To: design team
Subject: tracked ground robot, kick-off

Training grounds and vehicle open days want an unmanned carrier that travels with a crew over grass and mud, and also stands as an exhibit. We will offer a radio-controlled tracked robot, 50 a year, at a middle price. The buyers' workshops have plain machines: saw, drill, lathe and welder. Wearing parts must be easy to buy and change there.

Work:
- Carry 100 kg of stores, loaded by hand, lashed down, with cover overhead.
- Give short pulls of 2,800 N at the hitch with that load aboard. The trolley's drawbar eye is 30 mm thick, takes a 16 mm pin and sits 400 mm above the ground.
- Drive at 4.5 km/h or more on the level, make short climbs of 30 degrees laden, and hold there with the power off.
- Run four hours on level ground. Supply is 48 V, to suit the buyers' chargers; drive power is 3 kW.
- Pass over 90 mm stones between the tracks.

Limits:
- For the transport trailer: 2.0 m long, 1.3 m wide, 1.25 m high, and 300 kg without stores.
- In use, the antenna's base stands at least 1.4 m up.
- The electrics' enclosure meets IP55. The machine lives outdoors.

Control:
- The operator walks behind, with a forward camera view and an 868 MHz telemetry link.
- Anyone can stop the robot by hand from either end. It stops by itself when the radio link is lost.
- Two people can push a dead robot.

Exhibit:
- Three flared, tube-like display shapes point aft. They are inert and fixed: nothing can be loaded, aimed or fired, and nobody can make them usable by clearing out a hole. Visitors will lean on them, so allow 300 N down on the end of each.

Processes and suppliers are open.

---

**What the ground asks for**

I budget 230 kg for the empty robot, but my running tally is nearer 261 kg, an estimate until one is weighed. With 100 kg of stores I therefore size for 360 kg, or 3.53 kN. A 30 degree climb takes 360 × 9.81 × 0.5 = 1,770 N, plus about 300 N of rolling drag. The tow is harder: 2,800 N plus 350 N of drag is 3,150 N at the tracks.

**Hull between the tracks**

A hull above the tracks could be wide and simple. But the track lugs reach 346 mm, so a 220 mm battery with its plug would push the deck to about 600 mm. Between the tracks, the battery's underside lies at 185 mm and the deck at 500 mm. A 686 mm hull, two 225 mm snowmobile tracks and 20.5 mm gaps make 1,177 mm, inside the 1.3 m limit.

The tracks are bought, with 50 rows at 50.5 mm pitch. Sprung axles would ride better, but at 1.5 m/s I accept rigid axles and rubber-tyred wheels.

**Keeping the bow down under tow**

The hitch pulls at 407 mm and tries to tip the robot over its last road axle. The obvious place for the motors is beside the sprockets at the stern. I put them in the bow, 878 mm further forward. Two 12.9 kg units there are worth 25.8 × 9.81 × 878 / 407 = 550 N at the hitch.

With the empty centre of mass estimated 327 mm ahead of that axle and the stores 367 mm ahead, the bow lifts at (261 × 327 + 100 × 367) × 9.81 / 407 = 2,940 N. Stern motors would leave about 2,390 N, which fails. The price is a long chain on each side.

**Torque from motor to track**

Each side has a bought 1.5 kW motor with a 10:1 gearbox and a spring-applied brake. A 15 to 25 tooth chain makes the ratio 16.7:1. At 90% efficiency the sprocket gets 4.8 × 16.7 × 0.9 = 72 N m rated and 150 N m peak.

The sprocket's pitch radius is 80.4 mm. Towing needs 3,150 / 2 × 0.0804 = 127 N m a side and the climb 83 N m. Both exceed the rating, so both are short efforts.

- **Chain:** peak pull is 90 N m / 38.2 mm = 2,360 N, against about 22 kN breaking load for 10B-1.
- **Key:** the chain wheel's key carries 150 / 0.015 = 10 kN on 20 × 3 mm, or 167 MPa.
- **Bearings:** two 6007 bearings sit 68 mm apart in one aluminium carrier. The inner one sees (2,360 × 120 − 1,870 × 51) / 68 = 2.8 kN before track preload, against a rating near 16 kN. Track pull never reaches the gearbox.
- **Brakes:** 12 N m × 16.7 / 0.0804 m holds 2.5 kN a side; the slope asks 0.9 kN.

The shaft is 42CrMo4, with a hardened, ground journal under the seal. The HDPE sprocket unbolts outward without opening the hull.

**Track frames that take a stone**

Each frame is two 4 mm S355 plates, 60 mm apart, closed to a box by 1.5 mm strips. Three 40 × 40 × 3 outriggers carry it. If the whole laden weight lands on one outrigger, 3.53 kN × 121 mm gives about 90 MPa in S235.

The idler axle slides in slots. One M12 screw tensions it, with 50 mm of withdrawal for changing the track.

**A dry hull that breathes**

The belly is one 2.5 mm steel sheet with five bends, welded between flat sides. The deck and four hatches seal on 3 mm foam, and steel stops hold it at 2 mm. A fan blows in through a filtered hood, and the air leaves by a second hood between the motors.

A lead-acid battery at about 35 Wh/kg would weigh 2,400 / 35 = 69 kg and use up the mass limit. The lithium iron phosphate pack weighs 27 kg.

**Stopping and wiring**

One stop button is on the housing's front and one on its right wall near the stern. Two channels act on separate relays in series, each with its own watchdog. They feed the contactor, brakes and controller enable. A twist-lock knob in the hull's right wall releases both brakes by cable.

The isolator, key switch and charge socket also sit in that wall, so no power cable is tied to the deck. Deck leads pass four glands and unplug under the rear hatches.

**Housing, mast and link**

A 20 mm tube frame with 1.2 mm panels stands on the deck. Its lid opens to the left on a gas spring. Stores lie in the front bay between two low rails, with four lashing eyes.

A fixed mast would break the transport height. The pole therefore comes off with two wing nuts, leaving 1,114 mm. Two patch antennas sit on a plate tilted 27 degrees, facing up and aft to the operator.

**Shapes that stay inert**

Thin tube would look right and weigh less, but it is a bore. I use solid 56 mm phenolic bars with solid acetal flares. Each mouth is a blind recess 130 mm deep, with 19 mm of solid plastic between its floor and the stud hole. Screws fix them to a welded rack.

**Fifty a year**

Moulds or press tools would be spread over too few machines. Steel parts are laser-cut, folded or sawn, then welded and painted. Round parts such as axles, hubs, shafts and carriers are turned, and the track sprockets are milled. Wheels, tracks, chains and bearings are catalogue parts.

**Assembly and service**

Weld and paint the hull first. Shaft, bearings and seal go together on the bench and into the wall as one unit. Then come track frames, motors, chains and tracks, followed by shelf, battery, deck and housing. A jack screw under a hatch sets the chain slack.

**Check against the brief**

- **Stores, 100 kg, lashed and covered:** met. One deck beam carrying it all, over the 562 mm between the housing's sills and with the deck screws 670 mm apart, sees 95 N m. A narrow, heavy item in the middle would bring 20 × 20 × 1.5 mm tube to 280 MPa, so the bay's deck beams are 30 × 20 × 2 mm tube on edge. They see about 75 MPa with the load spread across the bay, and about 130 MPa with it in the middle, against S235's yield of 235 MPa. Loading by hand is over an 846 mm high wall.
- **Tow, 2,800 N:** missed as yet. Torque suffices and the hitch pin bends at 108 MPa. At 261 kg the bow stays down by only 140 N; at the budgeted 230 kg it would lift at 2,700 N, a miss without ballast. Grip of about 0.9 is also needed, which the studs below must be shown to give. Full torque can lift the bow, and no sensor cuts it, so the controllers must cap torque at 130 N m a side, just above the 127 N m that the tow needs. The empty robot's bow lifts sooner, at 261 × 327 × 9.81 / 407 = 2,060 N, so a cap of 80 N m a side, or 1,990 N at the tracks, must apply until the operator confirms stores aboard. With little drag, 130 N m a side can still pull 3,230 N, so the bow also needs ballast that holds it down at either cap. Its mass and place must be worked out after weighing, within the mass limit, and proven by tests with and without stores.
- **Drawbar:** met; the gap between the lugs runs from 380 to 434 mm.
- **Speed:** met, 180 rpm × 0.505 m = 5.45 km/h.
- **30 degrees:** missed as yet. Torque suffices for short climbs, not continuously, and the brakes hold, but the ground must give a grip of about 0.7, which wet grass or mud may not. A slide would hit the operator behind, so the tracks need studs, which mark floors; their length and number must be worked out and proven on wet slopes. Studs may still slip in mud, so the handbook and a label on the transmitter must give the rule for steep climbs: the operator steers from beside the robot, never from below. It tips back if its laden centre of mass is above 338 / tan 30° = 585 mm, a height still to be worked out.
- **Supply and power:** met, 48 V and 2 × 1.5 kW, but it isn't shown that the buyers' chargers suit this battery.
- **Four hours:** missed as yet. Drag at 4.5 km/h takes 350 × 1.25 / (0.9 × 0.85) = 572 W, with 85% assumed for motors and controllers, and the 12 V circuits take 76 W: 2,400 / 648 = 3.7 h. The battery needs at least 2,600 Wh, and about 2,850 Wh if ballast brings the robot to its 300 kg limit.
- **Stones:** met on firm ground, 105 mm under the drain plugs. Just missed in mud, where the 16 mm lugs sink in, so the drain bosses must be shallower.
- **Transport size:** met, about 1,710 × 1,177 × 1,114 mm with the pole off.
- **Mass:** to be tested; 261 kg leaves 39 kg for ballast, studs and more battery, so weigh the first one with all three.
- **Antenna base:** met, 1,550 mm.
- **Wearing parts:** met for tracks, wheels, chains and wheel bearings, which are bought. Missed as yet for the track sprockets: each robot needs a full-size template, not drawn yet, by which the workshops can saw, drill and turn their own from bought HDPE plate. Missed for the drive shafts' bearings and the battery, which need the deck lifted.
- **IP55, hand stops, radio loss, camera view, telemetry link and pushing effort:** to be tested.
- **Outdoor life:** not shown; the drive shafts' bright outer ends need a coating, and all finishes a corrosion test.
- **Display shapes:** met. With all three leant on, the low rail sees about 140 of its 235 MPa. At each flare's joint, 300 N × 185 mm / 28 mm pulls the stud with 2 kN, about 4 MPa on the plastic threads and far below their strength.
- **Price:** not costed.

Still open: changing the battery or a drive shaft's bearings means lifting the deck. The leads of the front stop button and the camera cross the stores bay, and crushing one could defeat the front stop. They therefore run in 1.5 mm steel channels on the bay's side walls, and behind a steel guard under its front rail that also covers the button's contacts. The guard takes 57 mm of the bay's length there, and its eight screws must come out to change the button. The mast antenna's lead has no plug at the mast, so the removed pole stays on its lead and has to be lashed to the robot until one is added. The coiled antenna lead overhangs the stern and will snag first, so it must move inboard.

To the buyer: the model that follows has no ballast, studs, torque caps, larger battery, shallower drain bosses, shaft coating or sprocket template yet, and all of these hold up its release. Would the workshops accept lifting the deck to change drive shaft bearings or the battery? Do their chargers suit lithium iron phosphate? May the operator walk beside the robot on steep climbs?

design.py (build123d, millimetres) builds the pieces and their assembly, and ends with product, the parts list, where each made piece names the folder of its shop programs. Its other words: bodies: what moves as one, the first standing still; joins: how the copies of a body hold; joints: a tree, each at 0 in the pose drawn; stops: copies that meet at the end of a range; loops: pins that close a linkage; couples: gears, screws, belts and cables; rolls: how it runs on the floor; cables: drawn only; order: each copy with the way it comes from, and how far; show: about six seconds of the product at work; along: threaded on before the wire is fixed; carries: the load of its use; yearly: how many are made in a year; spec: the ratings, loads, sizes and flows of such a product; drives: what moves each axis; tools: tool points with their payload. Part 1 of 5:

FILE: design.py
"""Tracked ground robot: a welded hull between two snowmobile tracks, a deck housing with a hinged lid, and a radio mast.

The bow is at -x, the left side at -y. The three flared shapes in the housing are solid plastic display dummies on a fixed rack.
"""

import math

from build123d import *


UP = (Align.CENTER, Align.CENTER, Align.MIN)
DOWN = (Align.CENTER, Align.CENTER, Align.MAX)
SIDES = (-1, 1)  # left, right
PITCH = {3: 0.5, 4: 0.7, 5: 0.8, 6: 1, 8: 1.25, 10: 1.5, 12: 1.75}  # ISO coarse threads
CLEAR = {3: 3.4, 4: 4.5, 5: 5.5, 6: 6.6, 8: 9, 10: 11, 12: 13.5}  # ISO 273 clearance holes
CLINCH_HOLE = {5: 6.4, 6: 8.7}
LEAD_IN = 1

# Hull
HULL_HALF, SKIN, SKIN_BEND = 343, 2.5, 4
INSIDE_HALF = HULL_HALF - SKIN
BELLY_Z, WALL_TOP = 120, 490
BOW_TOP, BOW_FOOT = (-640, 470), (-392, BELLY_Z)
BOW_RAKE = math.atan2(BOW_FOOT[0] - BOW_TOP[0], BOW_TOP[1] - BOW_FOOT[1])
STERN_HEEL, STERN_FOOT, STERN_TOP = (480, BELLY_Z), (592, 212), (692, 466)
HULL_LINE = [(BOW_TOP[0], WALL_TOP), BOW_TOP, BOW_FOOT, STERN_HEEL, STERN_FOOT, STERN_TOP, (STERN_TOP[0], WALL_TOP)]
STERN_RAKE = math.atan2(STERN_TOP[0] - STERN_FOOT[0], STERN_TOP[1] - STERN_FOOT[1])
RIM_T, RIM_W, BOW_RIM_W, RIM_X, RIM_Y = 6, 25, 70, 695, 347
BEAM, BEAM_WALL, BEAM_Z = 40, 2, 160
BEAM_TOP = BEAM_Z + BEAM / 2
OUTRIGGER_X = (-235, 10, 209)
FLANGE_L, FLANGE_W, FLANGE_T, BACKING_T, FLANGE_BOLTS = 120, 50, 12, 4, 84
BONDED_SEAL = 1.5  # under the heads of the frame bolts
BED_TOP, BED_FLANGE, BED_AFT, WELD_NUT_HOLE = 302, 55, 114, 10.5  # the motors' bed, which ends so far behind their axis
PANEL_HOLE, SWITCH_Z, ISOLATOR_X, KEY_X, CHARGE_X = 22.3, 430, 300, 470, 600  # in the right wall
RELEASE_AT, RELEASE_HOLE = (-490, 460), 12.5  # the knob that frees the brakes, in the right wall
DRAIN_X, DRAIN_HOLE, DRAIN_BOSS, DRAIN_T = (-110, 430), 18, 36, 10
HITCH_X, HITCH_Z, HITCH_T, HITCH_R, HITCH_PIN = 738, (372, 434), 8, 26, 16
HITCH_PLATE, HITCH_PLATE_UP = (110, 104, 2.5), 212
HITCH_DOUBLER, HITCH_DOUBLER_UP, PLUG_WELD, PLUG_WELDS = (210, 170, 4), 180, 10, (60, 54)  # inside the hull
STERN_PAD, STERN_PAD_Y, STERN_PAD_UP = (186, 70, 1.5), 222, 42
BOSS_AT, BOSS_Y, BOSS_D, BOSS_L, BOSS_STEP, RIB_Y, RIB_T = (718, 468), 228, 30, 52, 3, 243, 6
BOW_EYE_Y, BOW_EYE_Z, BOW_RIB_W, BOW_RIB_T = 300, 400, 30, 4
BUMPER_D, BUMPER_WALL, BUMPER_X, BUMPER_Z, BUMPER_HALF, BUMPER_BEND = 30, 2, -882, 455, 280, 90
BUMPER_SWEEP, BUMPER_LEG, ARM_T, ARM_H, ARM_LAP, ARM_INSET = 28, 205, 6, 40, 70, 8

# Deck
DECK_Z, DECK_T, DECK_X, DECK_Y, SKIRT, DECK_BEND = 500, 2, 700, 352, 18, 2
FOAM, FOAM_SQUEEZED, GASKET_STOP = 3, 2, 12  # steel stops round the screws set the squeeze
DECK_SCREW_X, DECK_SCREW_Y, DECK_SCREW_PITCH, END_SCREW_X, END_SCREW_PITCH = 9, 335, 165, 683, 170  # flush screws
DECK_SCREW, DECK_SCREW_HEAD = 5, 9.2  # DIN 965
SIDE_SCREWS = [(k - (DECK_SCREW_X - 1) / 2) * DECK_SCREW_PITCH for k in range(DECK_SCREW_X)]
END_SCREWS = [k * END_SCREW_PITCH for k in (-1, 0, 1)]
DECK_SCREWS = [(x, s * DECK_SCREW_Y) for s in SIDES for x in SIDE_SCREWS] + [(e * END_SCREW_X, y) for e in (-1, 1) for y in END_SCREWS]
HATCH, HATCH_LAP, HATCH_AT = (285, 240), 26, ((-380, -195), (-380, 195), (267, 125), (267, -125))  # two over the motors, two over the electrics
HATCH_EDGE = 12  # ten screws stand so far inside a hatch's edge, close enough to keep its gasket squeezed between them
HATCH_SCREWS = [(k * (HATCH[0] / 2 - HATCH_EDGE) / 3, e * (HATCH[1] / 2 - HATCH_EDGE)) for k in (-3, -1, 1, 3) for e in (-1, 0, 1) if e or abs(k) == 3]
HATCH_TOP, BUTTON_HEAD = DECK_Z + FOAM_SQUEEZED + DECK_T, (2.5, 3.3)  # radius and height of a screw's crown
FAN, FAN_T, FAN_BORE, FAN_SCREWS, FAN_WIRE, FAN_AT, VENT_AT, HOOD, HOOD_H = 120, 38, 115.6, 105, 1.6, (-35, 0), (-365, 0), 146, 45  # air comes in by the last hatch and leaves between the motors
GLAND_HOLE, GLAND_AT = 16.2, ((420, 263), (420, -263), (350, -263), (350, 263))  # mast antenna, telemetry, camera and stop buttons
DECK_BEAM_X, DECK_BEAM_L = (-550, 448), 634
BAY_BEAM_X, BAY_BEAM, BAY_BEAM_WALL = (-210, -55, 100), (20, 30), 2  # under the stores, on edge
SILL_BOSS_D, SILL_BOSS_L, SILL_BOSS_THREAD = 18, 22, 13
FOLDER, FOLDER_AT = (220, 300, 4), (-560, -172)

# Track and running gear
TRACK_Y, TRACK_W, TRACK_PITCH, TRACK_ROWS, BELT_T, LUG_H = 476, 225, 50.5, 50, 7, 16
WINDOW_W, ROD_W, ROD_IN, ROD_OUT, CLIP_W, CLIP_T = 34, 14, 3, 5.5, 32, 1.5
HORN_H, HORN_T, HORN_BASE, HORN_PLAY = 18, 7, 20, 1.5  # the play is to each wheel of a pair
WHEEL_D, IDLER_D, WHEEL_W, TYRE_T, WHEEL_Y = 136, 154, 26, 6, 50
WHEEL_X, WHEEL_Z = (-374, -91, 111, 307), LUG_H + BELT_T + WHEEL_D / 2
DRIVE_X, DRIVE_Z, DRIVE_TEETH = 475, 246, 10
DRIVE_R = DRIVE_TEETH * TRACK_PITCH / (2 * math.pi)
SPROCKET_T, SPROCKET_TIP, SEAT_HALF, SEAT_FILLET, TOOTH_FLANK = 25, 95, 12.5, 5.5, 20
SEAT_R = DRIVE_R - ROD_IN - CLIP_T - 0.05
FRAME_GAP, FRAME_T, FRAME_LOW, FRAME_TOP, OUTRIGGER_WALL = 60, 4, 128, 192, 3
FRAME_END, NOSE_HALF, EYE_R, STRIP_T, STRIP_IN = WHEEL_X[-1] + 50, 28, 48, 1.5, 3  # strips close the two plates to a box
FRAME_DRAIN, FRAME_DRAIN_IN = 10, 15  # a hole near each end of the box's floor
OUTRIGGER_L = TRACK_Y + FRAME_GAP / 2 + 2 * FRAME_T - HULL_HALF - FLANGE_T
AXLE_D, AXLE_BODY, AXLE_THREAD, AXLE_SLOT = 20, 30, 24, 20.3  # the body is a hexagon
AXLE_RELIEF_D, AXLE_RELIEF = 12.5, 4  # takes the plain neck of a DIN 6921 M12 bolt
AXLE_PLAY = 0.4  # with its end bolts slack, the body slides between the painted frame plates
SPACER_D, SPACER_BORE, SPACER_FLANGE, SPACER_FLANGE_T = 26, 20.2, 44, 4
BEARING_D, BEARING_W = 42, 12  # 6004
PRESS = 0.08  # on the diameter, of what is pressed into plastic or is of rubber or plastic itself
SPACER_L = WHEEL_Y - BEARING_W / 2 - FRAME_GAP / 2 - FRAME_T
AXLE_L, AXLE_BODY_L = 2 * WHEEL_Y + BEARING_W - 2, FRAME_GAP - AXLE_PLAY
TENSION_TRAVEL, TAKE_UP, TENSION_BLOCK, TENSION_T, TENSION_L = 50, 18, 70, 12, 100
TENSION_H = 2 * (NOSE_HALF - STRIP_IN - STRIP_T)

# Drive
SHAFT_D, SHAFT_PLAY, SHAFT_NECK, SHAFT_COLLAR, SHAFT_HOLE, SHAFT_Y, CENTRE_HOLE = 30, 0.03, 34, 40, 64, (278, 508), 5
KEY_W, KEY_H, KEY_DEPTH, KEY_ROOM, HUB_KEY, CHAIN_KEY = 8, 7, 4, 3.3, 40, 28  # DIN 6885
JOURNAL_D, SEAT_D, SEAT_W, SEAT_Y, JOURNAL_FIT = 35, 62, 14, (350, 418), 0.01  # two 6007 bearings: k5 on the shaft, H7 in the carrier
BORE_GROOVE, BORE_CLIP_T, SHAFT_GROOVE, SHAFT_CLIP_T, CLIP_PLAY = (65, 2.15), 2, (28.6, 1.6), 1.5, 0.1  # DIN 472 62 x 2 and DIN 471 30 x 1.5
DOUBLER_T, CARRIER_D, CARRIER_SCREWS, CARRIER_THREAD, SEAL_W = 4, 94, 40, 15, 7
CARRIER_SPIGOT, CARRIER_SPIGOT_D, CARRIER_BORE, CARRIER_GASKET = 7, SHAFT_HOLE - 0.3, 56, 1
CARRIER_Y = (HULL_HALF + DOUBLER_T + 0.8 * CARRIER_GASKET, TRACK_Y - FRAME_GAP / 2 - FRAME_T)  # from the hull's wall to the inner frame plate
CARRIER_L = CARRIER_Y[1] - CARRIER_Y[0]
HUB_D, HUB_FLANGE, HUB_FLANGE_T, HUB_NOSE, HUB_BOLTS, HUB_BOLT_R, LIMITER_D = 50, 92, 10, 27, 5, 36, 12
SPROCKET_BORE, HUB_END = HUB_D + 0.1, SPROCKET_T / 2 + HUB_FLANGE_T
CHAIN_PITCH, CHAIN_ROLLER, CHAIN_TOOTH_W, CHAIN_LINKS, CHAIN_TEETH, CHAIN_Y, CHAIN_HUB, CHAIN_SET = 15.875, 10.16, 9.1, 132, (15, 25), 305, 25.45, 15  # 10B-1
GEAR_RATIO, MOTOR_NM, MOTOR_PEAK_NM, MOTOR_RPM, EFFICIENCY = 10, 4.8, 10, 3000, 0.9
PAYLOAD, PAYLOAD_X, TOW = 100, -60, 2800  # kg, in the front of the housing; N at the hitch, with that payload aboard
MOTOR_Y, MOTOR_Z, OUTPUT_D = CHAIN_Y - 36, 384, 25  # the motors lie in the bow, where their weight holds it down against the hitch's pull
GEARBOX_SIDE, GEARBOX_L, GEARBOX_PILOT, GEARBOX_BOLTS, MOTOR_D, MOTOR_L, BRAKE_D, BRAKE_L = 110, 90, 80, 85, 140, 100, 103, 43
LEVER_PIVOT, LEVER_R, LEVER_SWING, RELEASE_PULL = 20, 95, 10, 33  # a brake's hand release, and the travel of the knob that works both
BRACKET_T, BRACKET_W, BRACKET_FOOT, BRACKET_TOP, BRACKET_TOP_W = 5, 210, 165, MOTOR_Z + 74, 140
BRACKET_BOLT_X, BRACKET_BOLT_Y, BRACKET_SLOT, GUSSET_X, GUSSET_T = 87, (125, 245), 16, 58, 3
JACK_Y, JACK_Z, JACK_L, JACK_BLOCK = 215, BED_TOP + 16, 80, (55, 30, 10)
GUARD_T, GUARD_X, GUARD_W, GUARD_LEG, GUARD_SCREWS, GUARD_SCREW_Z = 1.5, (-55, 145), 48, 24, 60, BRACKET_TOP - 10
CHAIN_COVER_X, CHAIN_COVER_Y, CHAIN_COVER_TOP = (135, 555), (254, 274, 330), 378  # foot, wall and outer edge

# Electrics
BATTERY, BATTERY_X, TRAY_T, TRAY_L, TRAY_LIP, RUBBER, RUBBER_SQUEEZED = (250, 500, 220), -112, 2, 340, 25, 3, 2.5
BATTERY_Z = BEAM_TOP + TRAY_T + RUBBER
BATTERY_TOP, BATTERY_PLUG_Y, BATTERY_PLUG_END = BATTERY_Z + BATTERY[2], 200, 155
STRAP_W, STRAP_Y, STRAP_SCREWS, STRAP_HALF, STRAP_TOP = 40, 110, 306, BATTERY[0] / 2 + 1, RUBBER + BATTERY[2] + RUBBER_SQUEEZED
CONTROLLER, CONTROLLER_Y, CONTROLLER_UP, CONTROLLER_SCREWS, CONTROLLER_BASE, STUD_HOLE = (180, 120, 50), 185, 325, (166, 100), 6, 7  # on the bow plate, which cools them
RAIL_TOP, RIVET_NUT_HOLE, RIVET_NUT_HEAD, MOUNT_H, MOUNT_STUD, MOUNT_PITCH = 290, 9, 1.5, 20, 15, (230, 470)
SHELF, SHELF_X = (256, 496, 6), 265
SHELF_TOP = RAIL_TOP + RIVET_NUT_HEAD + MOUNT_H + SHELF[2]
BOARD, BOARD_Y, BOARD_HOLES, STANDOFF = (170, 120, 1.6), -65, (160, 90), 10
BOARD_Z = SHELF_TOP + STANDOFF
BOARD_PLUG_X = [(k - 2) * 30 for k in range(5)]  # along each long edge
BOARD_PEGS = [(BOARD_PLUG_X[k] + dx, y) for k, dx, y in ((0, -4.2, 52.9), (0, 4.2, 52.9), (1, 0, 54.9), (2, 0, 52.9), (4, 0, 54.9), (0, -2.35, -54.9), (0, 2.35, -54.9), (4, 0, -54.9))]  # of the Molex sockets
LAMP_AT, SIGHT_HOLE = (-1, -33), 12
COVER, COVER_T, COVER_FOOT, COVER_SCREWS = (184, 124, 46), 1.5, 20, (208, 90)
MODULES = {  # place on the shelf, body, distance between its two screws along y
    "Main fuse": ((-85, 187), (40, 90, 26), 106),
    "Contactor": ((-20, 190), (54, 54, 58), 68),
    "Precharge resistor": ((25, 190), (16, 50, 16), 62),
    "Converter": ((20, 88), (74, 74, 32), 88),
    "Fuse box": ((75, 190), (45, 80, 32), 94),
    "Minus bar": ((-85, 84), (30, 60, 20), 72),
    "Radio": ((0, -203), (100, 60, 22), 74),
}
MODULE_EAR = 4
CAMERA_Z, CAMERA_SCREWS, CAMERA_HOLE, CAMERA_TAIL = 680, 60, 12, 14
STOP_Z, FRONT_STOP_Y, REAR_STOP_X, STOP_DEPTH = 690, -270, 400, 47  # one button at each end, and within reach from either side

# Housing, lid and mast
TUBE, TUBE_WALL, PANEL_T, PANEL_BEND = 20, 1.5, 1.2, 2
HOUSE_X, HOUSE_HALF, HOUSE_TOP, PANEL_TOP = (-205, 458), 326, 846, 828
HOUSE_L, HOUSE_MID, FRAME_Y = HOUSE_X[1] - HOUSE_X[0], sum(HOUSE_X) / 2, HOUSE_HALF - TUBE / 2
POST_X = (HOUSE_X[0] + TUBE / 2, 100, HOUSE_X[1] - TUBE / 2)
LOW_RAIL_Z, MID_RAIL_Z = 530, 738
WALL_RUN_Y, WALL_RUN_Z = HOUSE_HALF - TUBE - 6, MID_RAIL_Z - 20  # of the leads to the camera and the front stop button
LEAD_CHANNEL_X, LEAD_CHANNEL, LEAD_NOTCH = (-183, 88), (36, 24), (57, 16)  # on the side walls of the stores bay
LEAD_GUARD_X, LEAD_GUARD_Z, LEAD_GUARD_HALF, LEAD_GUARD_FLANGE = -128, (664, 727), 288, 16  # under the front rail
LEAD_GUARD_SCREWS = [(y, z - 9) for y in (-210, -70, 70, 210) for z in LEAD_GUARD_Z]
SILL_W, SILL_T, SILL_BOLT_Y, SILL_BOLT_X = 45, 4, 294, (-150, 30, 210, 390)
ROOF_PITCH, RIDGE_X, BROW_Z = 16.5, -25, 880
EAVE_Z = HOUSE_TOP + TUBE + (TUBE + PANEL_T) / math.cos(math.radians(ROOF_PITCH))
HINGE_X, HINGE_W, HINGE_LEAF, HINGE_T, KNUCKLE, HINGE_PLUG = (-68, 342), 42, (94, 72), 3, 12, 6
HINGE_Y = -(HOUSE_HALF + PANEL_T + KNUCKLE / 2 + 0.5)
STRUT_L, STRUT_STROKE, STRUT_FOOT, STRUT_HEAD, BLOCK_L = 485, 200, (61, MID_RAIL_Z), (-209, HOUSE_TOP + TUBE / 2), 15
STRUT_X = HOUSE_X[0] + TUBE + BLOCK_L
CATCH_X, CATCH_Z, CATCH_HOLE, CATCH_PULL, CATCH_BEVEL = 137, 814, 6.5, 8, 4  # on the right wall
KEEPER, KEEPER_ARM, KEEPER_LEAN = (30, 75, 8), 60, 3  # it leans out, so that it finds its way over the wall
LANE, DUMMY_Z, DUMMY_D, DUMMY_X = 135, 797, 56, (60, 515)
COLLAR_L, COLLAR_D, SPIGOT_D, FLARE_END, FLARE_NECK, FLARE_D, FLARE_DISC, FLARE_DISC_T = 30, 58, 36, 700, 48, 82, 118, 8
MOUTH_D, MOUTH_FLOOR, MOUTH_DEPTH = 74, 40, 130  # blind
STUD_L, STUD_DEPTH, COUNTERSINK, RAFTER_L = 50, 27, 19, 460
SLEEVE_D, SLEEVE_WALL, SLEEVE_X = 56, 2, (430, 475)
UPRIGHT_W, UPRIGHT_Z, CAP_T = 40, (LOW_RAIL_Z + TUBE / 2, 818), 2
UPRIGHT_Y = [(k - 1.5) * LANE for k in range(4)]
MAST_STUB = 40
MAST_X, MAST_Y = HOUSE_X[1] + MAST_STUB + TUBE / 2, 1.5 * LANE + TUBE
MAST_FOOT_Z, MAST_Z, MAST_BOLT_Z = (LOW_RAIL_Z - TUBE / 2, 1100), (930, 1535), (956, 1034)
POLE_Y = MAST_Y - TUBE
MAST_TIE_Z, TIE_W, TIE_T = (1225, 1440), 4.8, 1.3
STAY_D, STAY_BEND, STAY_KNEES, STAY_FOOT, STAY_DROP = 12, 40, ((455, 305), (345, 345, 1085)), (205, 346), 950  # it passes outside the lid's swing
STAY_LUG, STAY_LUG_Z, STAY_LUG_EDGE = (40, 34, 6), 832, 14  # on the right top rail
POUCH_Y, POUCH_Z, POUCH_HANG = -250, 606, 12
POUCH = ((0, 16, 28), (7, 32, 48), (36, 42, 60), (72, 44, 70), (94, 28, 60), (106, 12, 46), (118, 10, 46))  # height, depth and width

# Telemetry on the rear deck
GROUND_PLANE, GROUND_PLANE_X, GROUND_PLANE_TILT = (190, 290, 2), 575, 27
GROUND_PLANE_SCREWS = [(x, e * LANE / 2) for x in (-80, 56) for e in (-1, 1)]
PATCH, PATCH_AT = (88, 88, 4), [(-14, e * 62) for e in (-1, 1)]
PATCH_FEED, PATCH_TAIL, FEED_HOLE = (-20, -25), 10, 8  # the lead leaves through the plate
STRIP_BRACKET_T, STRIP_BRACKET_LEG, STRIP_BRACKET_TIP = 3, 45, 92
TELEMETRY, TELEMETRY_AT, TELEMETRY_YAW, TELEMETRY_TILT = (96, 46, 54), (616, 25, 566), 20, 18
TELEMETRY_HEAD, HEAD_RISE, HEAD_NOSE, PLUG_L = (40, 42, 46), 4, (34, 20), 40
HEAD_PORTS = ((12, -4, 44), (29, -8, 14))  # the two antenna sockets: from the case's end, from the head's axis, length with the plug
STAND, STAND_T, STAND_HOLES = (66, 30, 84), 2.5, 44
COIL_AT, COIL_R, COIL_TILT, COIL_TURNS, COIL_TIES, COAX_D, LEAD_D = (678, -140, 532), 130, 18, 6, (0.12, 0.53), 6, 8


def outline(*corners):
    """A face through corners (x, y), or (x, y, radius) where the corner is round."""
    spots, marks = [Vector(c[0], c[1]) for c in corners], []
    for k, (spot, corner) in enumerate(zip(spots, corners)):
        back, on = (spots[k - 1] - spot).normalized(), (spots[(k + 1) % len(spots)] - spot).normalized()
        r, half = (corner[2] if len(corner) > 2 else 0), math.radians(back.get_angle(on)) / 2
        marks.append((spot + back * r / math.tan(half), spot + (back + on).normalized() * r * (1 / math.sin(half) - 1), spot + on * r / math.tan(half)) if r else (spot, None, spot))
    edges = []
    for (start, middle, end), following in zip(marks, marks[1:] + marks[:1]):
        if middle is not None:
            edges.append(Edge.make_three_point_arc(start, middle, end))
        if (following[0] - end).length > 1e-6:
            edges.append(Edge.make_line(end, following[0]))
    return Face(Wire(edges))


def sheet_faces(points, t, r):
    """Both faces of a folded sheet as rounded corners: the one through points, and the other, t to its left. r is the inner bend radius."""
    spots = [Vector(*p) for p in points]
    ways = [(b - a).normalized() for a, b in zip(spots, spots[1:])]
    near, far = [], []
    for spot, before, after in zip(spots, ways[:1] + ways, ways + ways[-1:]):
        turn = before.cross(after).Z
        left = Vector(-before.Y - after.Y, before.X + after.X) * (t / (1 + before.dot(after)))
        radii = (0, 0) if abs(turn) < 1e-9 else (r + t, r) if turn > 0 else (r, r + t)
        near.append((spot.X, spot.Y, radii[0]))
        far.append((spot.X + left.X, spot.Y + left.Y, radii[1]))
    return near, far


def folded(points, t, r):
    """The section of a folded sheet."""
    near, far = sheet_faces(points, t, r)
    return outline(*near, *far[::-1])


def box_section(w, h, wall):
    """Hollow section to EN 10219."""
    with BuildSketch() as section:
        RectangleRounded(w, h, 2 * wall)
        RectangleRounded(w - 2 * wall, h - 2 * wall, wall, mode=Mode.SUBTRACT)
    return section.sketch


def box_tube(w, h, wall, length, holes=()):
    """A sawn tube, centred along z; holes: (z, diameter, "X" or "Y", both walls or only the one at +)."""
    with BuildPart() as tube:
        extrude(box_section(w, h, wall), amount=length / 2, both=True)
        for z, d, along, through in holes:
            with Locations(at(0, 0, z, (1, 0, 0) if along == "X" else (0, 1, 0))):
                Cylinder(d / 2, 2 * max(w, h), align=Align.CENTER if through else UP, mode=Mode.SUBTRACT)
    return tube.part


def plate(length, width, t, holes=(), d=0, corner=0):
    """A flat bar or plate on z = 0, centred, with holes of diameter d."""
    with BuildPart() as bar:
        with BuildSketch():
            RectangleRounded(length, width, corner) if corner else Rectangle(length, width)
            if holes:
                with Locations(*holes):
                    Circle(d / 2, mode=Mode.SUBTRACT)
        extrude(amount=t)
    return bar.part


def turned(*corners):
    """A round piece about z from its half section (radius, z)."""
    with BuildPart() as piece:
        with BuildSketch(Plane.XZ):
            add(outline(*corners))
        revolve(axis=Axis.Z)
    return piece.part


def ring(bore, outside, height, z=0):
    return turned((bore / 2, z), (outside / 2, z), (outside / 2, z + height), (bore / 2, z + height))


def grid(a, b):
    return [(i * a / 2, j * b / 2) for i in (-1, 1) for j in (-1, 1)]


def polar(r, degrees):
    return r * math.cos(math.radians(degrees)), r * math.sin(math.radians(degrees))


def at(x, y, z, way=(0, 0, 1), across=None):
    """The place at which a piece's z points along way, and its x along across."""
    return Location(Plane((x, y, z), x_dir=across or ((0, 1, 0) if abs(way[0]) == 1 else (1, 0, 0)), z_dir=way))


def abeam(side, x, y, z, facing=1, turn=0):
    """On that side of the robot, z pointing outboard (or inboard, facing -1), x turned upward by turn."""
    c, s = polar(1, turn)
    return at(x, side * y, z, (0, side * facing, 0), (c, 0, s))


def on_stern(y, up, out=0):
    """On the raked stern plate: x across the robot, y up the plate, z outward."""
    s, c = math.sin(STERN_RAKE), math.cos(STERN_RAKE)
    return at(STERN_FOOT[0] + up * s + out * c, y, STERN_FOOT[1] + up * c - out * s, (c, 0, -s), (0, 1, 0))


def on_bow(y, up, out=0):
    """Inside the raked bow plate: x across the robot, y up the plate, z into the hull."""
    s, c = math.sin(BOW_RAKE), math.cos(BOW_RAKE)
    return at(BOW_FOOT[0] - up * s + (SKIN + out) * c, y, BOW_FOOT[1] + up * c + (SKIN + out) * s, (c, 0, s), (0, 1, 0))


def solve(f, low, high):
    """Where f changes its sign."""
    for _ in range(50):
        middle = (low + high) / 2
        low, high = (middle, high) if (f(middle) > 0) == (f(low) > 0) else (low, middle)
    return low


def track_path(idler_x):
    """The belt's pitch line, clockwise from the sprocket: for each wheel its centre, radius, the angles at which the belt meets and leaves it, and the straight that follows."""
    wheels = [(DRIVE_X, DRIVE_Z, DRIVE_R), *((x, WHEEL_Z, (WHEEL_D + BELT_T) / 2) for x in (WHEEL_X[-1], WHEEL_X[0])), (idler_x, DRIVE_Z, (IDLER_D + BELT_T) / 2)]
    leaves, straights = [], []
    for a, b in zip(wheels, wheels[1:] + wheels[:1]):
        apart = math.dist(a[:2], b[:2])
        leaves.append(math.atan2(b[1] - a[1], b[0] - a[0]) + math.acos((a[2] - b[2]) / apart))
        straights.append(math.sqrt(apart**2 - (a[2] - b[2]) ** 2))
    return [(*wheel, leaves[k - 1], leaves[k - 1] - (leaves[k - 1] - leaves[k]) % math.tau, straights[k]) for k, wheel in enumerate(wheels)]


def chain_lean(centres):
    """The angle between the chain's runs and the line of centres, and a run's length in pitches."""
    lean = math.asin((CHAIN_R[0] - CHAIN_R[1]) / centres)
    return lean, centres * math.cos(lean) / CHAIN_PITCH


def chain_links(centres):
    lean, run = chain_lean(centres)
    return 2 * run + CHAIN_TEETH[0] * (0.5 + lean / math.pi) + CHAIN_TEETH[1] * (0.5 - lean / math.pi)


def strut_length(opened):
    """Between the gas spring's eyes, with the lid opened by that angle."""
    head = Vector(STRUT_HEAD[0] - HINGE_Y, STRUT_HEAD[1] - HOUSE_TOP).rotate(Axis.Z, opened)
    return math.dist((HINGE_Y + head.X, HOUSE_TOP + head.Y), STRUT_FOOT)


def roof_z(x):
    return EAVE_Z + (HOUSE_X[1] - x) * math.tan(math.radians(ROOF_PITCH))


def stern_x(z, out=0):
    return STERN_FOOT[0] + (z - STERN_FOOT[1]) * math.tan(STERN_RAKE) + out / math.cos(STERN_RAKE)


def bow_x(z, inward=0):
    return BOW_FOOT[0] - (z - BOW_FOOT[1]) * math.tan(BOW_RAKE) + inward / math.cos(BOW_RAKE)


# Places that follow from the sizes
IDLER_X = solve(lambda x: sum(r * (meets - leaves) + straight for _, _, r, meets, leaves, straight in track_path(x)) - TRACK_ROWS * TRACK_PITCH, -600, -400)
CHAIN_R = [CHAIN_PITCH / 2 / math.sin(math.pi / n) for n in CHAIN_TEETH]
CHAIN_C = solve(lambda c: chain_links(c) - CHAIN_LINKS, 100, 1000)
CHAIN_TILT = math.degrees(math.asin((DRIVE_Z - MOTOR_Z) / CHAIN_C))
MOTOR_X = DRIVE_X - polar(CHAIN_C, CHAIN_TILT)[0]
BED_END, NOSE_X, TENSION_X = MOTOR_X + BED_AFT, IDLER_X - TAKE_UP - AXLE_BODY / 2, IDLER_X + TENSION_BLOCK
BED_HOLES = [(MOTOR_X + e * BRACKET_BOLT_X, s * y) for s in SIDES for e in (-1, 1) for y in BRACKET_BOLT_Y]
PINION_TURN = CHAIN_TILT + 90 - math.degrees(chain_lean(CHAIN_C)[0])  # of its key, from +x upward
SHAFT_TURN = PINION_TURN - (-chain_lean(CHAIN_C)[1] % 1) * 360 / CHAIN_TEETH[1]
RATIO = GEAR_RATIO * CHAIN_TEETH[1] / CHAIN_TEETH[0]
LID_OPEN = solve(lambda angle: strut_length(angle) - STRUT_L, 60, 112)
ROOF_LINE = [(HOUSE_X[1], EAVE_Z), (RIDGE_X, roof_z(RIDGE_X)), (HOUSE_X[0] - PANEL_T, BROW_Z), (HOUSE_X[0] - PANEL_T, HOUSE_TOP + 1)]
BUMPER_WAY = Vector(*polar(1, 90 - BUMPER_SWEEP))  # of the right leg
BUMPER_END = Vector(BUMPER_X, BUMPER_HALF) + BUMPER_WAY * BUMPER_LEG
STAY_Z = MAST_FOOT_Z[1] + CAP_T + STAY_D / 2
STAY_LINE = [Vector(MAST_X, MAST_Y, STAY_Z), Vector(*STAY_KNEES[0], STAY_Z), Vector(STAY_KNEES[1]), Vector(*STAY_FOOT, STAY_DROP), Vector(*STAY_FOOT, STAY_LUG_Z - STAY_LUG[2])]
LEAN, UPRIGHT_BACK = polar(1, GROUND_PLANE_TILT), POST_X[2] + UPRIGHT_W / 2
GROUND_PLANE_Z = DECK_Z + STRIP_BRACKET_TIP * LEAN[1] + STRIP_BRACKET_T * LEAN[0]  # the tips of its brackets stand on the deck
RACK_RAIL_L, SHORT_RAIL_L = LANE - TUBE, FRAME_Y - UPRIGHT_Y[-1] - TUBE
FRAME_BOLTS = [(x + e * FLANGE_BOLTS / 2, BEAM_Z) for x in OUTRIGGER_X for e in (-1, 1)]
CARRIER_HOLES = [polar(CARRIER_SCREWS, a) for a in range(0, 360, 60)]
FAN_HOLES = grid(FAN_SCREWS, FAN_SCREWS)
HUB_HOLES = [polar(HUB_BOLT_R, (k + 0.5) * 360 / HUB_BOLTS) for k in range(HUB_BOLTS)]
MODULE_HOLES = [(x, y + e * apart / 2) for (x, y), _, apart in MODULES.values() for e in (-1, 1)]
COVER_HOLES = [(x, BOARD_Y + y) for x, y in grid(*COVER_SCREWS)]
STANDOFF_HOLES = [(x, BOARD_Y + y) for x, y in grid(*BOARD_HOLES)]
STRAP_HOLES = grid(STRAP_SCREWS, 2 * STRAP_Y)
SILL_HOLES = [(x - HOUSE_MID, SILL_BOLT_Y - HOUSE_HALF + SILL_W / 2) for x in SILL_BOLT_X]
SIDE_RIM_HOLES = [(x, DECK_SCREW_Y - RIM_Y + RIM_W / 2) for x in SIDE_SCREWS]
BOW_RIM_HOLES, STERN_RIM_HOLES = ([(y, END_SCREW_X - RIM_X + width / 2) for y in END_SCREWS] for width in (BOW_RIM_W, RIM_W))
END_RIM_L, CROSS_MEMBER_L = 2 * (RIM_Y - RIM_W), 2 * (INSIDE_HALF - BACKING_T)
FOLDER_EDGE = FOLDER_AT[0] - FOLDER[0] / 2  # lies on the deck; the other end rides on the front screws of the hatch
FOLDER_TILT = math.degrees(math.atan2(HATCH_TOP + BUTTON_HEAD[1] - DECK_Z, HATCH_AT[0][0] + HATCH_SCREWS[0][0] - BUTTON_HEAD[0] - FOLDER_EDGE))
RACK_BLOCK_H = DUMMY_Z - DUMMY_D / 2 - MID_RAIL_Z - TUBE / 2


# Hull


def make_hull_side():
    with BuildPart() as side:
        with BuildSketch(Plane.XZ):
            add(outline(*sheet_faces(HULL_LINE, SKIN, SKIN_BEND)[0]))
            with Locations((DRIVE_X, DRIVE_Z)):
                Circle(SHAFT_HOLE / 2, mode=Mode.SUBTRACT)
                with Locations(*CARRIER_HOLES):
                    Circle(CLEAR[6] / 2, mode=Mode.SUBTRACT)
            with Locations(*FRAME_BOLTS):
                Circle(CLEAR[12] / 2, mode=Mode.SUBTRACT)
        extrude(amount=SKIN / 2, both=True)
    return side.part


def make_right_hull_side():
    """It carries the switches, so that no power cable is tied to the deck."""
    with BuildPart() as side:
        add(make_hull_side())
        with BuildSketch(Plane.XZ):
            with Locations(*[(x, SWITCH_Z) for x in (ISOLATOR_X, KEY_X, CHARGE_X)]):
                Circle(PANEL_HOLE / 2)  # IEC 60947-5-1, 22 mm
            with Locations((ISOLATOR_X, SWITCH_Z), (KEY_X, SWITCH_Z)), Locations((0, 11.5)):
                Rectangle(3.2, 2.9)  # keeps isolator and key switch from turning
            with Locations(RELEASE_AT):
                Circle(RELEASE_HOLE / 2)
        extrude(amount=SKIN, both=True, mode=Mode.SUBTRACT)
    return side.part


def make_belly():
    """Bow, floor and stern, folded from one sheet."""
    with BuildPart() as belly:
        with BuildSketch(Plane.XZ):
            add(folded(HULL_LINE, SKIN, SKIN_BEND))
        extrude(amount=INSIDE_HALF, both=True)
        with Locations(*[(x, 0, BELLY_Z) for x in DRAIN_X]):
            Cylinder(DRAIN_HOLE / 2, 4 * SKIN, mode=Mode.SUBTRACT)
    return belly.part


def make_side_rim():
    return plate(2 * RIM_X, RIM_W, RIM_T, SIDE_RIM_HOLES, DECK_SCREW)


def make_bow_rim():
    return plate(END_RIM_L, BOW_RIM_W, RIM_T, BOW_RIM_HOLES, DECK_SCREW)


def make_stern_rim():
    return plate(END_RIM_L, RIM_W, RIM_T, STERN_RIM_HOLES, DECK_SCREW)


def make_cross_member():
    return box_tube(BEAM, BEAM, BEAM_WALL, CROSS_MEMBER_L)


def make_backing_plate():
    return plate(FLANGE_L, FLANGE_W + 4, BACKING_T, [(e * FLANGE_BOLTS / 2, 0) for e in (-1, 1)], CLEAR[12], 6)


def make_motor_bed():
    """Welded to the bow plate and both walls; its flange is the beam under the motors' rear bolts."""
    with BuildPart() as bed:
        with BuildSketch(Plane.XZ):
            add(folded([(BED_END, BED_TOP - BED_FLANGE), (BED_END, BED_TOP), (bow_x(BED_TOP - SKIN, SKIN), BED_TOP)], SKIN, SKIN_BEND))
        extrude(amount=INSIDE_HALF, both=True)
        with BuildSketch(Plane.XY.offset(BED_TOP)):
            with Locations(*BED_HOLES):
                Circle(WELD_NUT_HOLE / 2)
            with Locations((MOTOR_X, 0)):
                RectangleRounded(150, 170, 30)  # for the cooling air
        extrude(amount=-SKIN, mode=Mode.SUBTRACT)
    return bed.part


JACK_HOLE = (JACK_BLOCK[0] / 2 - 14, 0)


def make_jack_block():
    return plate(*JACK_BLOCK, [JACK_HOLE], 8)


def make_bow_rib():
    """Stands behind a bow eye, from the motors' bed to the rim."""
    low, knee, top = bow_x(BED_TOP, SKIN), sheet_faces(HULL_LINE, SKIN, SKIN_BEND)[1][1], BOW_TOP[0] + SKIN
    wide = BOW_RIB_W / math.cos(BOW_RAKE)
    with BuildPart() as rib:
        with BuildSketch(Plane.XZ):
            add(outline((low, BED_TOP), (low + wide, BED_TOP), (bow_x(WALL_TOP, SKIN) + wide, WALL_TOP), (top, WALL_TOP), knee))
        extrude(amount=BOW_RIB_T / 2, both=True)
    return rib.part


def make_shaft_doubler():
    with BuildPart() as doubler:
        with BuildSketch(Plane.XZ):
            add(outline((-58, -75, 8), (45, -75, 8), (108, -15, 8), (108, 28, 8), (20, 88, 8), (-58, 88, 8)))
            Circle(SHAFT_HOLE / 2, mode=Mode.SUBTRACT)
            with Locations(*CARRIER_HOLES):
                Circle(CLEAR[6] / 2, mode=Mode.SUBTRACT)
        extrude(amount=DOUBLER_T / 2, both=True)
    return doubler.part


def make_drain_boss():
    """Welded under the floor, so that the hull runs dry."""
    return ring(12, DRAIN_BOSS, DRAIN_T)  # M12 x 1.5


def make_battery_tray():
    half = BATTERY[1] / 2 + 3 * TRAY_T
    with BuildPart() as tray:
        with BuildSketch(Plane.YZ):
            add(folded([(-half, TRAY_LIP), (-half, 0), (half, 0), (half, TRAY_LIP)], TRAY_T, DECK_BEND))
        extrude(amount=TRAY_L / 2, both=True)
        with BuildSketch():
            with Locations(*STRAP_HOLES):
                Circle(CLINCH_HOLE[6] / 2)
            with GridLocations(0, 160, 1, 3):
                RectangleRounded(140, 110, 25)
        extrude(amount=TRAY_T, mode=Mode.SUBTRACT)
    return tray.part


RAIL_HOLES = [(s * y, RIVET_NUT_HOLE, "Y", False) for s in SIDES for y in (MOUNT_PITCH[1] / 2, CHAIN_COVER_Y[0] + 8)]


def make_shelf_rail():
    """Ties the walls together between the two runs of each chain."""
    return box_tube(TUBE, TUBE, TUBE_WALL, 2 * INSIDE_HALF, RAIL_HOLES)


def make_hitch_plate():
    return plate(*HITCH_PLATE, corner=6)


def make_hitch_doubler():
    """Spreads the hitch's pull over the stern; it is plug-welded behind the lugs."""
    with BuildPart() as doubler:
        add(plate(*HITCH_DOUBLER, corner=6))
        with Locations((0, HITCH_PLATE_UP - HITCH_DOUBLER_UP)), GridLocations(*PLUG_WELDS, 2, 2):
            Cylinder(PLUG_WELD / 2, HITCH_DOUBLER[2], align=UP, mode=Mode.SUBTRACT)
    return doubler.part


def hitch_lug(z):
    root = stern_x(z + HITCH_T, HITCH_PLATE[2]) - HITCH_X
    with BuildPart() as lug:
        with BuildSketch():
            add(outline((root, -45), (HITCH_R, -HITCH_R, HITCH_R - 2), (HITCH_R, HITCH_R, HITCH_R - 2), (root, 45)))
            Circle(HITCH_PIN / 2 + 0.25, mode=Mode.SUBTRACT)
        extrude(amount=HITCH_T)
    return lug.part


def make_lower_hitch_lug():
    return hitch_lug(HITCH_Z[0])


def make_upper_hitch_lug():
    return hitch_lug(HITCH_Z[1])


def make_stern_pad():
    """Takes the scrapes of the stern's knuckle."""
    return plate(*STERN_PAD, corner=4)


def make_stern_rib():
    x, z = BOSS_AT
    with BuildPart() as rib:
        with BuildSketch(Plane.XZ):
            add(outline((stern_x(290) - x, 290 - z), (stern_x(290) + 12 - x, 286 - z, 3), (stern_x(410) + 24 - x, 410 - z, 30), (23, -20, 14), (23, 22, 18), (-15, 22, 2), (-15, 12), (STERN_TOP[0] - x, 12), (STERN_TOP[0] - x, STERN_TOP[1] - z)))
            Circle(BOSS_D / 2 - BOSS_STEP + 0.15, mode=Mode.SUBTRACT)
        extrude(amount=RIB_T / 2, both=True)
    return rib.part


BOSS_SHOULDER = RIB_Y - RIB_T / 2 - BOSS_Y + BOSS_L / 2


def make_stern_boss():
    """Lashing point; its spigot is welded into the rib."""
    r, bore = BOSS_D / 2, CLEAR[10] / 2
    return turned((bore, 0), (r - LEAD_IN, 0), (r, LEAD_IN), (r, BOSS_SHOULDER), (r - BOSS_STEP, BOSS_SHOULDER), (r - BOSS_STEP, BOSS_L - LEAD_IN), (r - BOSS_STEP - LEAD_IN, BOSS_L), (bore, BOSS_L))


def make_bow_eye():
    with BuildPart() as eye:
        with BuildSketch():
            add(outline((-45, 0), (45, 0), (24, 52, 22), (-24, 52, 22)))
            with Locations((0, 26)):
                Circle(12.5, mode=Mode.SUBTRACT)
        extrude(amount=HITCH_T / 2, both=True)
    return eye.part


def make_bumper():
    left, right = Vector(BUMPER_END.X - BUMPER_X, -BUMPER_END.Y), Vector(BUMPER_END.X - BUMPER_X, BUMPER_END.Y)
    with BuildPart() as bumper:
        with BuildLine() as path:
            FilletPolyline(left, (0, -BUMPER_HALF), (0, BUMPER_HALF), right, radius=BUMPER_BEND)
        with BuildSketch(Plane(right, z_dir=BUMPER_WAY)):
            Circle(BUMPER_D / 2)
            Circle(BUMPER_D / 2 - BUMPER_WALL, mode=Mode.SUBTRACT)
        sweep(path=path.line)
    return bumper.part


def make_bumper_arm():
    """Lies on the hull's side and reaches forward and out; the bumper passes through its eye."""
    forward = Vector(-BUMPER_WAY.Y, BUMPER_WAY.X)
    eye = BUMPER_END - BUMPER_WAY * (ARM_INSET + ARM_T) - Vector(0, HULL_HALF)
    knee, tip = eye - forward * (eye.Y / forward.Y), eye + forward * (ARM_H / 2 + 2)
    with BuildPart() as arm:
        with BuildSketch():
            add(folded([(tip.X, tip.Y), (knee.X, 0), (knee.X + ARM_LAP, 0)], ARM_T, 8))
        extrude(amount=ARM_H / 2, both=True)
        fillet(arm.edges().filter_by(Axis((0, 0, 0), BUMPER_WAY)).sort_by(Axis.X)[:2], ARM_H / 2 - 2)
        with Locations(Plane(eye, z_dir=BUMPER_WAY)):
            Cylinder(BUMPER_D / 2 + 0.15, 3 * ARM_T, mode=Mode.SUBTRACT)
    return arm.part


# Deck


def air_opening():
    """For a 120 fan or its hood: four M4 on a 105 square."""
    with BuildSketch() as opening:
        Circle(FAN_BORE / 2)
        with Locations(*FAN_HOLES):
            Circle(CLEAR[4] / 2)
    return opening.sketch


def deck_sheet():
    edge = DECK_T + DECK_BEND
    with BuildPart() as deck:
        with BuildSketch():
            Rectangle(2 * (DECK_X - edge), 2 * (DECK_Y - edge))
            with Locations(*DECK_SCREWS):
                Circle(CLEAR[DECK_SCREW] / 2, mode=Mode.SUBTRACT)
            with Locations(*[(x, s * SILL_BOLT_Y) for s in SIDES for x in SILL_BOLT_X]):
                Circle(CLEAR[8] / 2, mode=Mode.SUBTRACT)
            with Locations(*GLAND_AT):
                Circle(GLAND_HOLE / 2, mode=Mode.SUBTRACT)
            with Locations(VENT_AT):
                add(air_opening(), mode=Mode.SUBTRACT)
            with Locations(*HATCH_AT):
                RectangleRounded(HATCH[0] - 2 * HATCH_LAP, HATCH[1] - 2 * HATCH_LAP, 15, mode=Mode.SUBTRACT)
                with Locations(*HATCH_SCREWS):
                    Circle(CLINCH_HOLE[6] / 2, mode=Mode.SUBTRACT)
        extrude(amount=-DECK_T)
        for plane, reach, along in ((Plane.XZ, DECK_X, DECK_Y), (Plane.YZ, DECK_Y, DECK_X)):  # the skirts
            with BuildSketch(plane):
                add(folded([(reach, -SKIRT), (reach, 0), (reach - 2 * edge, 0)], DECK_T, DECK_BEND))
                mirror(about=Plane.YZ)
            extrude(amount=along - edge, both=True)
    return deck.part


def make_deck():
    """With its five leads unplugged through the rear hatches, it lifts off to change the battery; the rims are drilled through its holes."""
    with BuildPart() as deck:
        add(deck_sheet())
        with Locations(*DECK_SCREWS):
            CounterSinkHole(CLEAR[DECK_SCREW] / 2, DECK_SCREW_HEAD / 2, DECK_T + 1, 90)
    return deck.part


def make_deck_gasket():
    with BuildPart() as gasket:
        with BuildSketch():
            RectangleRounded(2 * RIM_X, 2 * RIM_Y, 3)
            with Locations(((BOW_RIM_W - RIM_W) / 2, 0)):
                RectangleRounded(2 * RIM_X - RIM_W - BOW_RIM_W, 2 * (RIM_Y - RIM_W), 3, mode=Mode.SUBTRACT)
            with Locations(*DECK_SCREWS):
                Circle(GASKET_STOP / 2, mode=Mode.SUBTRACT)
        extrude(amount=FOAM)
    return gasket.part


def make_deck_beam():
    return box_tube(TUBE, TUBE, TUBE_WALL, DECK_BEAM_L)


def make_bay_beam():
    return box_tube(*BAY_BEAM, BAY_BEAM_WALL, DECK_BEAM_L)


def make_sill_boss():
    """Welded all round under the deck; its M8 hole is blind, so that no water follows the housing's bolts."""
    r, thread = SILL_BOSS_D / 2, SILL_BOSS_THREAD
    return turned((4, 0), (r, 0), (r, SILL_BOSS_L), (0, SILL_BOSS_L), (0, thread + 6), (3.4, thread + 4), (3.4, thread), (4, thread))


def make_service_hatch():
    return plate(*HATCH, DECK_T, HATCH_SCREWS, CLEAR[6], 12)


def make_fan_hatch():
    with BuildPart() as hatch:
        add(make_service_hatch())
        with BuildSketch(), Locations(FAN_AT):
            add(air_opening())
        extrude(amount=DECK_T, mode=Mode.SUBTRACT)
    return hatch.part


def make_hatch_gasket():
    with BuildPart() as gasket:
        add(plate(*HATCH, FOAM, HATCH_SCREWS, GASKET_STOP, 12))
        with BuildSketch():
            RectangleRounded(HATCH[0] - 2 * HATCH_LAP, HATCH[1] - 2 * HATCH_LAP, 15)
        extrude(amount=FOAM, mode=Mode.SUBTRACT)
    return gasket.part


def make_ground_plane():
    """Carries the two patch antennas, and turns them up and aft, to the operator; +x runs down its slope."""
    with BuildPart() as plane:
        add(plate(*GROUND_PLANE, GROUND_PLANE_SCREWS, CLEAR[5], 6))
        with Locations(*PATCH_AT), Locations(PATCH_FEED):
            Cylinder(FEED_HOLE / 2, GROUND_PLANE[2], align=UP, mode=Mode.SUBTRACT)
    return plane.part


def make_antenna_bracket():
    """Lies under the ground plane; its short leg is welded to an upright."""
    knee = (UPRIGHT_BACK - GROUND_PLANE_X) / LEAN[0]
    with BuildPart() as bracket:
        with BuildSketch(Plane.XZ):
            add(folded([(STRIP_BRACKET_TIP, 0), (knee, 0), (knee + STRIP_BRACKET_LEG * LEAN[1], -STRIP_BRACKET_LEG * LEAN[0])], STRIP_BRACKET_T, SKIN_BEND))
        extrude(amount=TUBE / 2, both=True)
        with Locations(*[(x, 0) for x, _ in GROUND_PLANE_SCREWS[::2]]):
            Cylinder(CLINCH_HOLE[5] / 2, STRIP_BRACKET_T, align=DOWN, mode=Mode.SUBTRACT)
    return bracket.part


def make_telemetry_stand():
    """Welded to the deck; it holds the radio by its far side, clear of standing water."""
    length, foot, height = STAND
    with BuildPart() as stand:
        with BuildSketch(Plane.YZ):
            add(folded([(0, height), (0, 0), (foot, 0)], STAND_T, SKIN_BEND))
        extrude(amount=length / 2, both=True)
        fillet(stand.edges().filter_by(Axis.Y).group_by(Axis.Z)[-1] + stand.edges().filter_by(Axis.Z).group_by(Axis.Y)[-1], 6)
        with BuildSketch(Plane.XZ), Locations((0, TELEMETRY_AT[2] - DECK_Z)), PolarLocations(STAND_HOLES / 2, 2, -TELEMETRY_TILT):
            Circle(CLEAR[5] / 2)
        extrude(amount=-STAND_T, mode=Mode.SUBTRACT)
    return stand.part


# Track frames and running gear


def frame_outline(*stern):
    """The road axles go into its forks from below; the idler axle slides in its nose. stern: the corners from the last fork round to the upper edge."""
    block, r, slot_end = TENSION_X + TENSION_T, AXLE_SLOT / 2, IDLER_X + TENSION_TRAVEL + AXLE_D / 2
    lower = [(NOSE_X, DRIVE_Z - r), (NOSE_X, DRIVE_Z - NOSE_HALF, 2), (IDLER_X + 25, DRIVE_Z - NOSE_HALF, 20)]
    for k, x in enumerate(WHEEL_X):
        lower += [(x - 50, FRAME_LOW, 15)] * (k > 0) + [(x - 26, WHEEL_Z - 22, 6), (x - r, WHEEL_Z - 22, 1), (x - r, WHEEL_Z + r, r), (x + r, WHEEL_Z + r, r), (x + r, WHEEL_Z - 22, 1), (x + 26, WHEEL_Z - 22, 6)]
        lower += [(x + 50, FRAME_LOW, 15)] * (x != WHEEL_X[-1])
    upper = [(block, FRAME_TOP, 20), (block, DRIVE_Z + NOSE_HALF, 2), (NOSE_X, DRIVE_Z + NOSE_HALF, 2), (NOSE_X, DRIVE_Z + r), (slot_end, DRIVE_Z + r, r), (slot_end, DRIVE_Z - r, r)]
    with BuildSketch() as frame:
        add(outline(*lower, *stern, *upper))
        with Locations(*[(x, BEAM_Z) for x in OUTRIGGER_X]):
            RectangleRounded(BEAM + 0.4, BEAM + 0.4, 2 * OUTRIGGER_WALL, mode=Mode.SUBTRACT)
    return frame.sketch

def make_frame_plate():
    """The inner plate of a frame; its round eye holds the outer end of the bearing carrier. The box is welded with the axles bolted in."""
    centre = Vector(DRIVE_X, DRIVE_Z)
    below, above = (centre + Vector(*polar(EYE_R, a)) for a in (-45, 135))
    with BuildPart() as frame:
        with BuildSketch(Plane.XZ):
            add(frame_outline((below.X, below.Y), (above.X, above.Y), (FRAME_END - 20, FRAME_TOP, 40)))
            with Locations(centre):
                Circle(EYE_R)
                Circle(SHAFT_HOLE / 2, mode=Mode.SUBTRACT)
                with Locations(*CARRIER_HOLES):
                    Circle(CLEAR[6] / 2, mode=Mode.SUBTRACT)
        extrude(amount=FRAME_T / 2, both=True)
    return frame.part


def make_outer_frame_plate():
    """It ends at the last wheel, so that the sprocket comes off outward."""
    with BuildPart() as frame:
        with BuildSketch(Plane.XZ):
            add(frame_outline((FRAME_END, FRAME_LOW - 10, 15), (FRAME_END, FRAME_TOP, 3)))
        extrude(amount=FRAME_T / 2, both=True)
    return frame.part


FLOOR_LINE = [(NOSE_X + STRIP_IN, DRIVE_Z - NOSE_HALF + STRIP_IN), (IDLER_X + 28, DRIVE_Z - NOSE_HALF + STRIP_IN), (WHEEL_X[0] - 38, FRAME_LOW + STRIP_IN),
              (FRAME_END - STRIP_IN, FRAME_LOW + STRIP_IN), (FRAME_END - STRIP_IN, FRAME_TOP - STRIP_IN - STRIP_T)]
TOP_STRIP_X, NOSE_CAP_X = (IDLER_X + 41, FRAME_END - STRIP_IN), (NOSE_X + STRIP_IN, TENSION_X + TENSION_T)


def make_frame_floor():
    """Its two holes let out the water that drips from the track into the box."""
    with BuildPart() as floor:
        with BuildSketch(Plane.XZ):
            add(folded(FLOOR_LINE, STRIP_T, PANEL_BEND))
        extrude(amount=FRAME_GAP / 2, both=True)
        with Locations(*[(x + e * FRAME_DRAIN_IN, 0, z) for (x, z), e in zip(FLOOR_LINE[2:4], (1, -1))]):
            Cylinder(FRAME_DRAIN / 2, STRIP_T, align=UP, mode=Mode.SUBTRACT)
    return floor.part


def make_frame_top():
    return plate(TOP_STRIP_X[1] - TOP_STRIP_X[0], FRAME_GAP, STRIP_T)


def make_nose_cap():
    return plate(NOSE_CAP_X[1] - NOSE_CAP_X[0], FRAME_GAP, STRIP_T)


def make_outrigger():
    return box_tube(BEAM, BEAM, OUTRIGGER_WALL, OUTRIGGER_L)


def make_outrigger_flange():
    return plate(FLANGE_L, FLANGE_W + 4, FLANGE_T, [(e * FLANGE_BOLTS / 2, 0) for e in (-1, 1)], 12, 6)


def make_tension_block():
    return plate(TENSION_H, FRAME_GAP, TENSION_T, [(0, 0)], 12)


def make_axle():
    """Its journals take 6004 bearings; the end bolts clamp bearing, spacer and frame plate against its shoulders. A spanner holds its hexagon."""
    r, end, shoulder, mouth = AXLE_D / 2, AXLE_L / 2, AXLE_BODY_L / 2, AXLE_RELIEF_D / 2
    relief = [(mouth, end), (mouth, end - AXLE_RELIEF), (6, end - AXLE_RELIEF - 0.6 * (mouth - 6))]
    half = [(AXLE_BODY, shoulder), (r, shoulder), (r, end - LEAD_IN), (r - LEAD_IN, end), *relief, (6, end - AXLE_THREAD), (5.1, end - AXLE_THREAD), (5.1, end - AXLE_THREAD - 6), (0, end - AXLE_THREAD - 9)]
    with BuildPart() as axle:
        add(turned(*half, *[(x, -z) for x, z in half[::-1]]))
        with BuildSketch():
            RegularPolygon(AXLE_BODY / 2, 6, major_radius=False)
        extrude(amount=end, both=True, mode=Mode.INTERSECT)
    return axle.part


def make_wheel_spacer():
    """Its flange bridges the slot in the frame plate."""
    bore, r, flange = SPACER_BORE / 2, SPACER_D / 2, SPACER_FLANGE / 2
    return turned((bore, 0), (flange, 0), (flange, SPACER_FLANGE_T), (r, SPACER_FLANGE_T), (r, SPACER_L), (bore, SPACER_L))


def sprocket_corners():
    """Teeth that pass through the track's windows, and seats for its clips at 50.5 mm pitch; a tooth points along +x."""
    flank = math.tan(math.radians(TOOTH_FLANK))
    rise = solve(lambda h: math.hypot(SEAT_R + h, SEAT_HALF + h * flank) - SPROCKET_TIP, 0, 40)
    gap = [(SEAT_R + rise, -SEAT_HALF - rise * flank, 4), (SEAT_R, -SEAT_HALF, SEAT_FILLET), (SEAT_R, SEAT_HALF, SEAT_FILLET), (SEAT_R + rise, SEAT_HALF + rise * flank, 4)]
    return [(*tuple(Vector(x, y).rotate(Axis.Z, (k + 0.5) * 360 / DRIVE_TEETH))[:2], r) for k in range(DRIVE_TEETH) for x, y, r in gap]


def make_track_sprocket():
    with BuildPart() as sprocket:
        with BuildSketch():
            add(outline(*sprocket_corners()))
            Circle(SPROCKET_BORE / 2, mode=Mode.SUBTRACT)
            with Locations(*HUB_HOLES):
                Circle(LIMITER_D / 2, mode=Mode.SUBTRACT)
        extrude(amount=SPROCKET_T / 2, both=True)
    return sprocket.part


def make_sprocket_hub():
    bore, r, flange = SHAFT_D / 2, HUB_D / 2, HUB_FLANGE / 2
    with BuildPart() as hub:
        add(turned((bore + LEAD_IN, -HUB_NOSE), (r - LEAD_IN, -HUB_NOSE), (r, LEAD_IN - HUB_NOSE), (r, SPROCKET_T / 2), (flange - 0.5, SPROCKET_T / 2), (flange, SPROCKET_T / 2 + 0.5),
                   (flange, HUB_END - 0.5), (flange - 0.5, HUB_END), (bore + LEAD_IN, HUB_END), (bore, HUB_END - LEAD_IN), (bore, LEAD_IN - HUB_NOSE)))
        with Locations(((bore + KEY_ROOM) / 2, 0, 0)):
            Box(bore + KEY_ROOM, KEY_W, 4 * HUB_NOSE, mode=Mode.SUBTRACT)  # DIN 6885 keyway
        with Locations(*[(x, y, SPROCKET_T / 2) for x, y in HUB_HOLES]):
            Cylinder(4, HUB_FLANGE_T, align=UP, mode=Mode.SUBTRACT)
    return hub.part


SHAFT_KEYS = ((CHAIN_Y - 11, CHAIN_KEY), (TRACK_Y + 2, HUB_KEY))  # middle and length
SHAFT_L, SHAFT_CLIP_Y, BORE_CLIP_Y = SHAFT_Y[1] - SHAFT_Y[0], TRACK_Y + HUB_NOSE, SEAT_Y[1] + SEAT_W + CLIP_PLAY
SHAFT_STEPS = [y - SHAFT_Y[0] for y in (CHAIN_Y + CHAIN_TOOTH_W / 2, SEAT_Y[0] - 3, SEAT_Y[0] + SEAT_W, SEAT_Y[1], TRACK_Y - HUB_END)]


def shaft_ends(stock=0):
    """The inner and the outer end of the drive shaft, each from its face to the collar; stock is left on seats and journals for grinding."""
    r, neck, journal, (wheel, seat, low, high, hub) = (SHAFT_D - SHAFT_PLAY) / 2 + stock, SHAFT_NECK / 2, (JOURNAL_D + JOURNAL_FIT) / 2 + stock, SHAFT_STEPS
    taper = 4 * (journal - neck)  # leads the bearings and the seal's lip on
    inner = [(r - stock - LEAD_IN, 0), (r, LEAD_IN + stock), (r, wheel), (neck, wheel), (neck, seat), (journal, seat + taper), (journal, low)]
    outer = [(r - stock - 0.5, SHAFT_L), (r, SHAFT_L - 0.5 - stock), (r, hub), (neck, hub), (journal, hub - taper), (journal, high)]
    return inner, outer


def make_drive_shaft():
    """Its collar lies between the bearings; the seal runs on the hardened outer journal, and its lip passes over no keyway."""
    (inner, outer), r, big, centre = shaft_ends(), SHAFT_D / 2, SHAFT_COLLAR / 2, CENTRE_HOLE / 2 / math.tan(math.radians(30))
    with BuildPart() as shaft:
        add(turned((0, centre), (CENTRE_HOLE / 2, 0), *inner, (big, inner[-1][1]), (big, outer[-1][1]), *outer[::-1], (CENTRE_HOLE / 2, SHAFT_L), (0, SHAFT_L - centre)))
        add(ring(SHAFT_GROOVE[0], SHAFT_COLLAR, SHAFT_GROOVE[1], SHAFT_CLIP_Y - SHAFT_Y[0]), mode=Mode.SUBTRACT)
        with BuildSketch(Plane.YZ.offset(r - KEY_DEPTH)):
            for y, length in SHAFT_KEYS:
                with Locations((0, y - SHAFT_Y[0])):
                    SlotOverall(length, KEY_W, rotation=90)
        extrude(amount=KEY_H, mode=Mode.SUBTRACT)
    return shaft.part
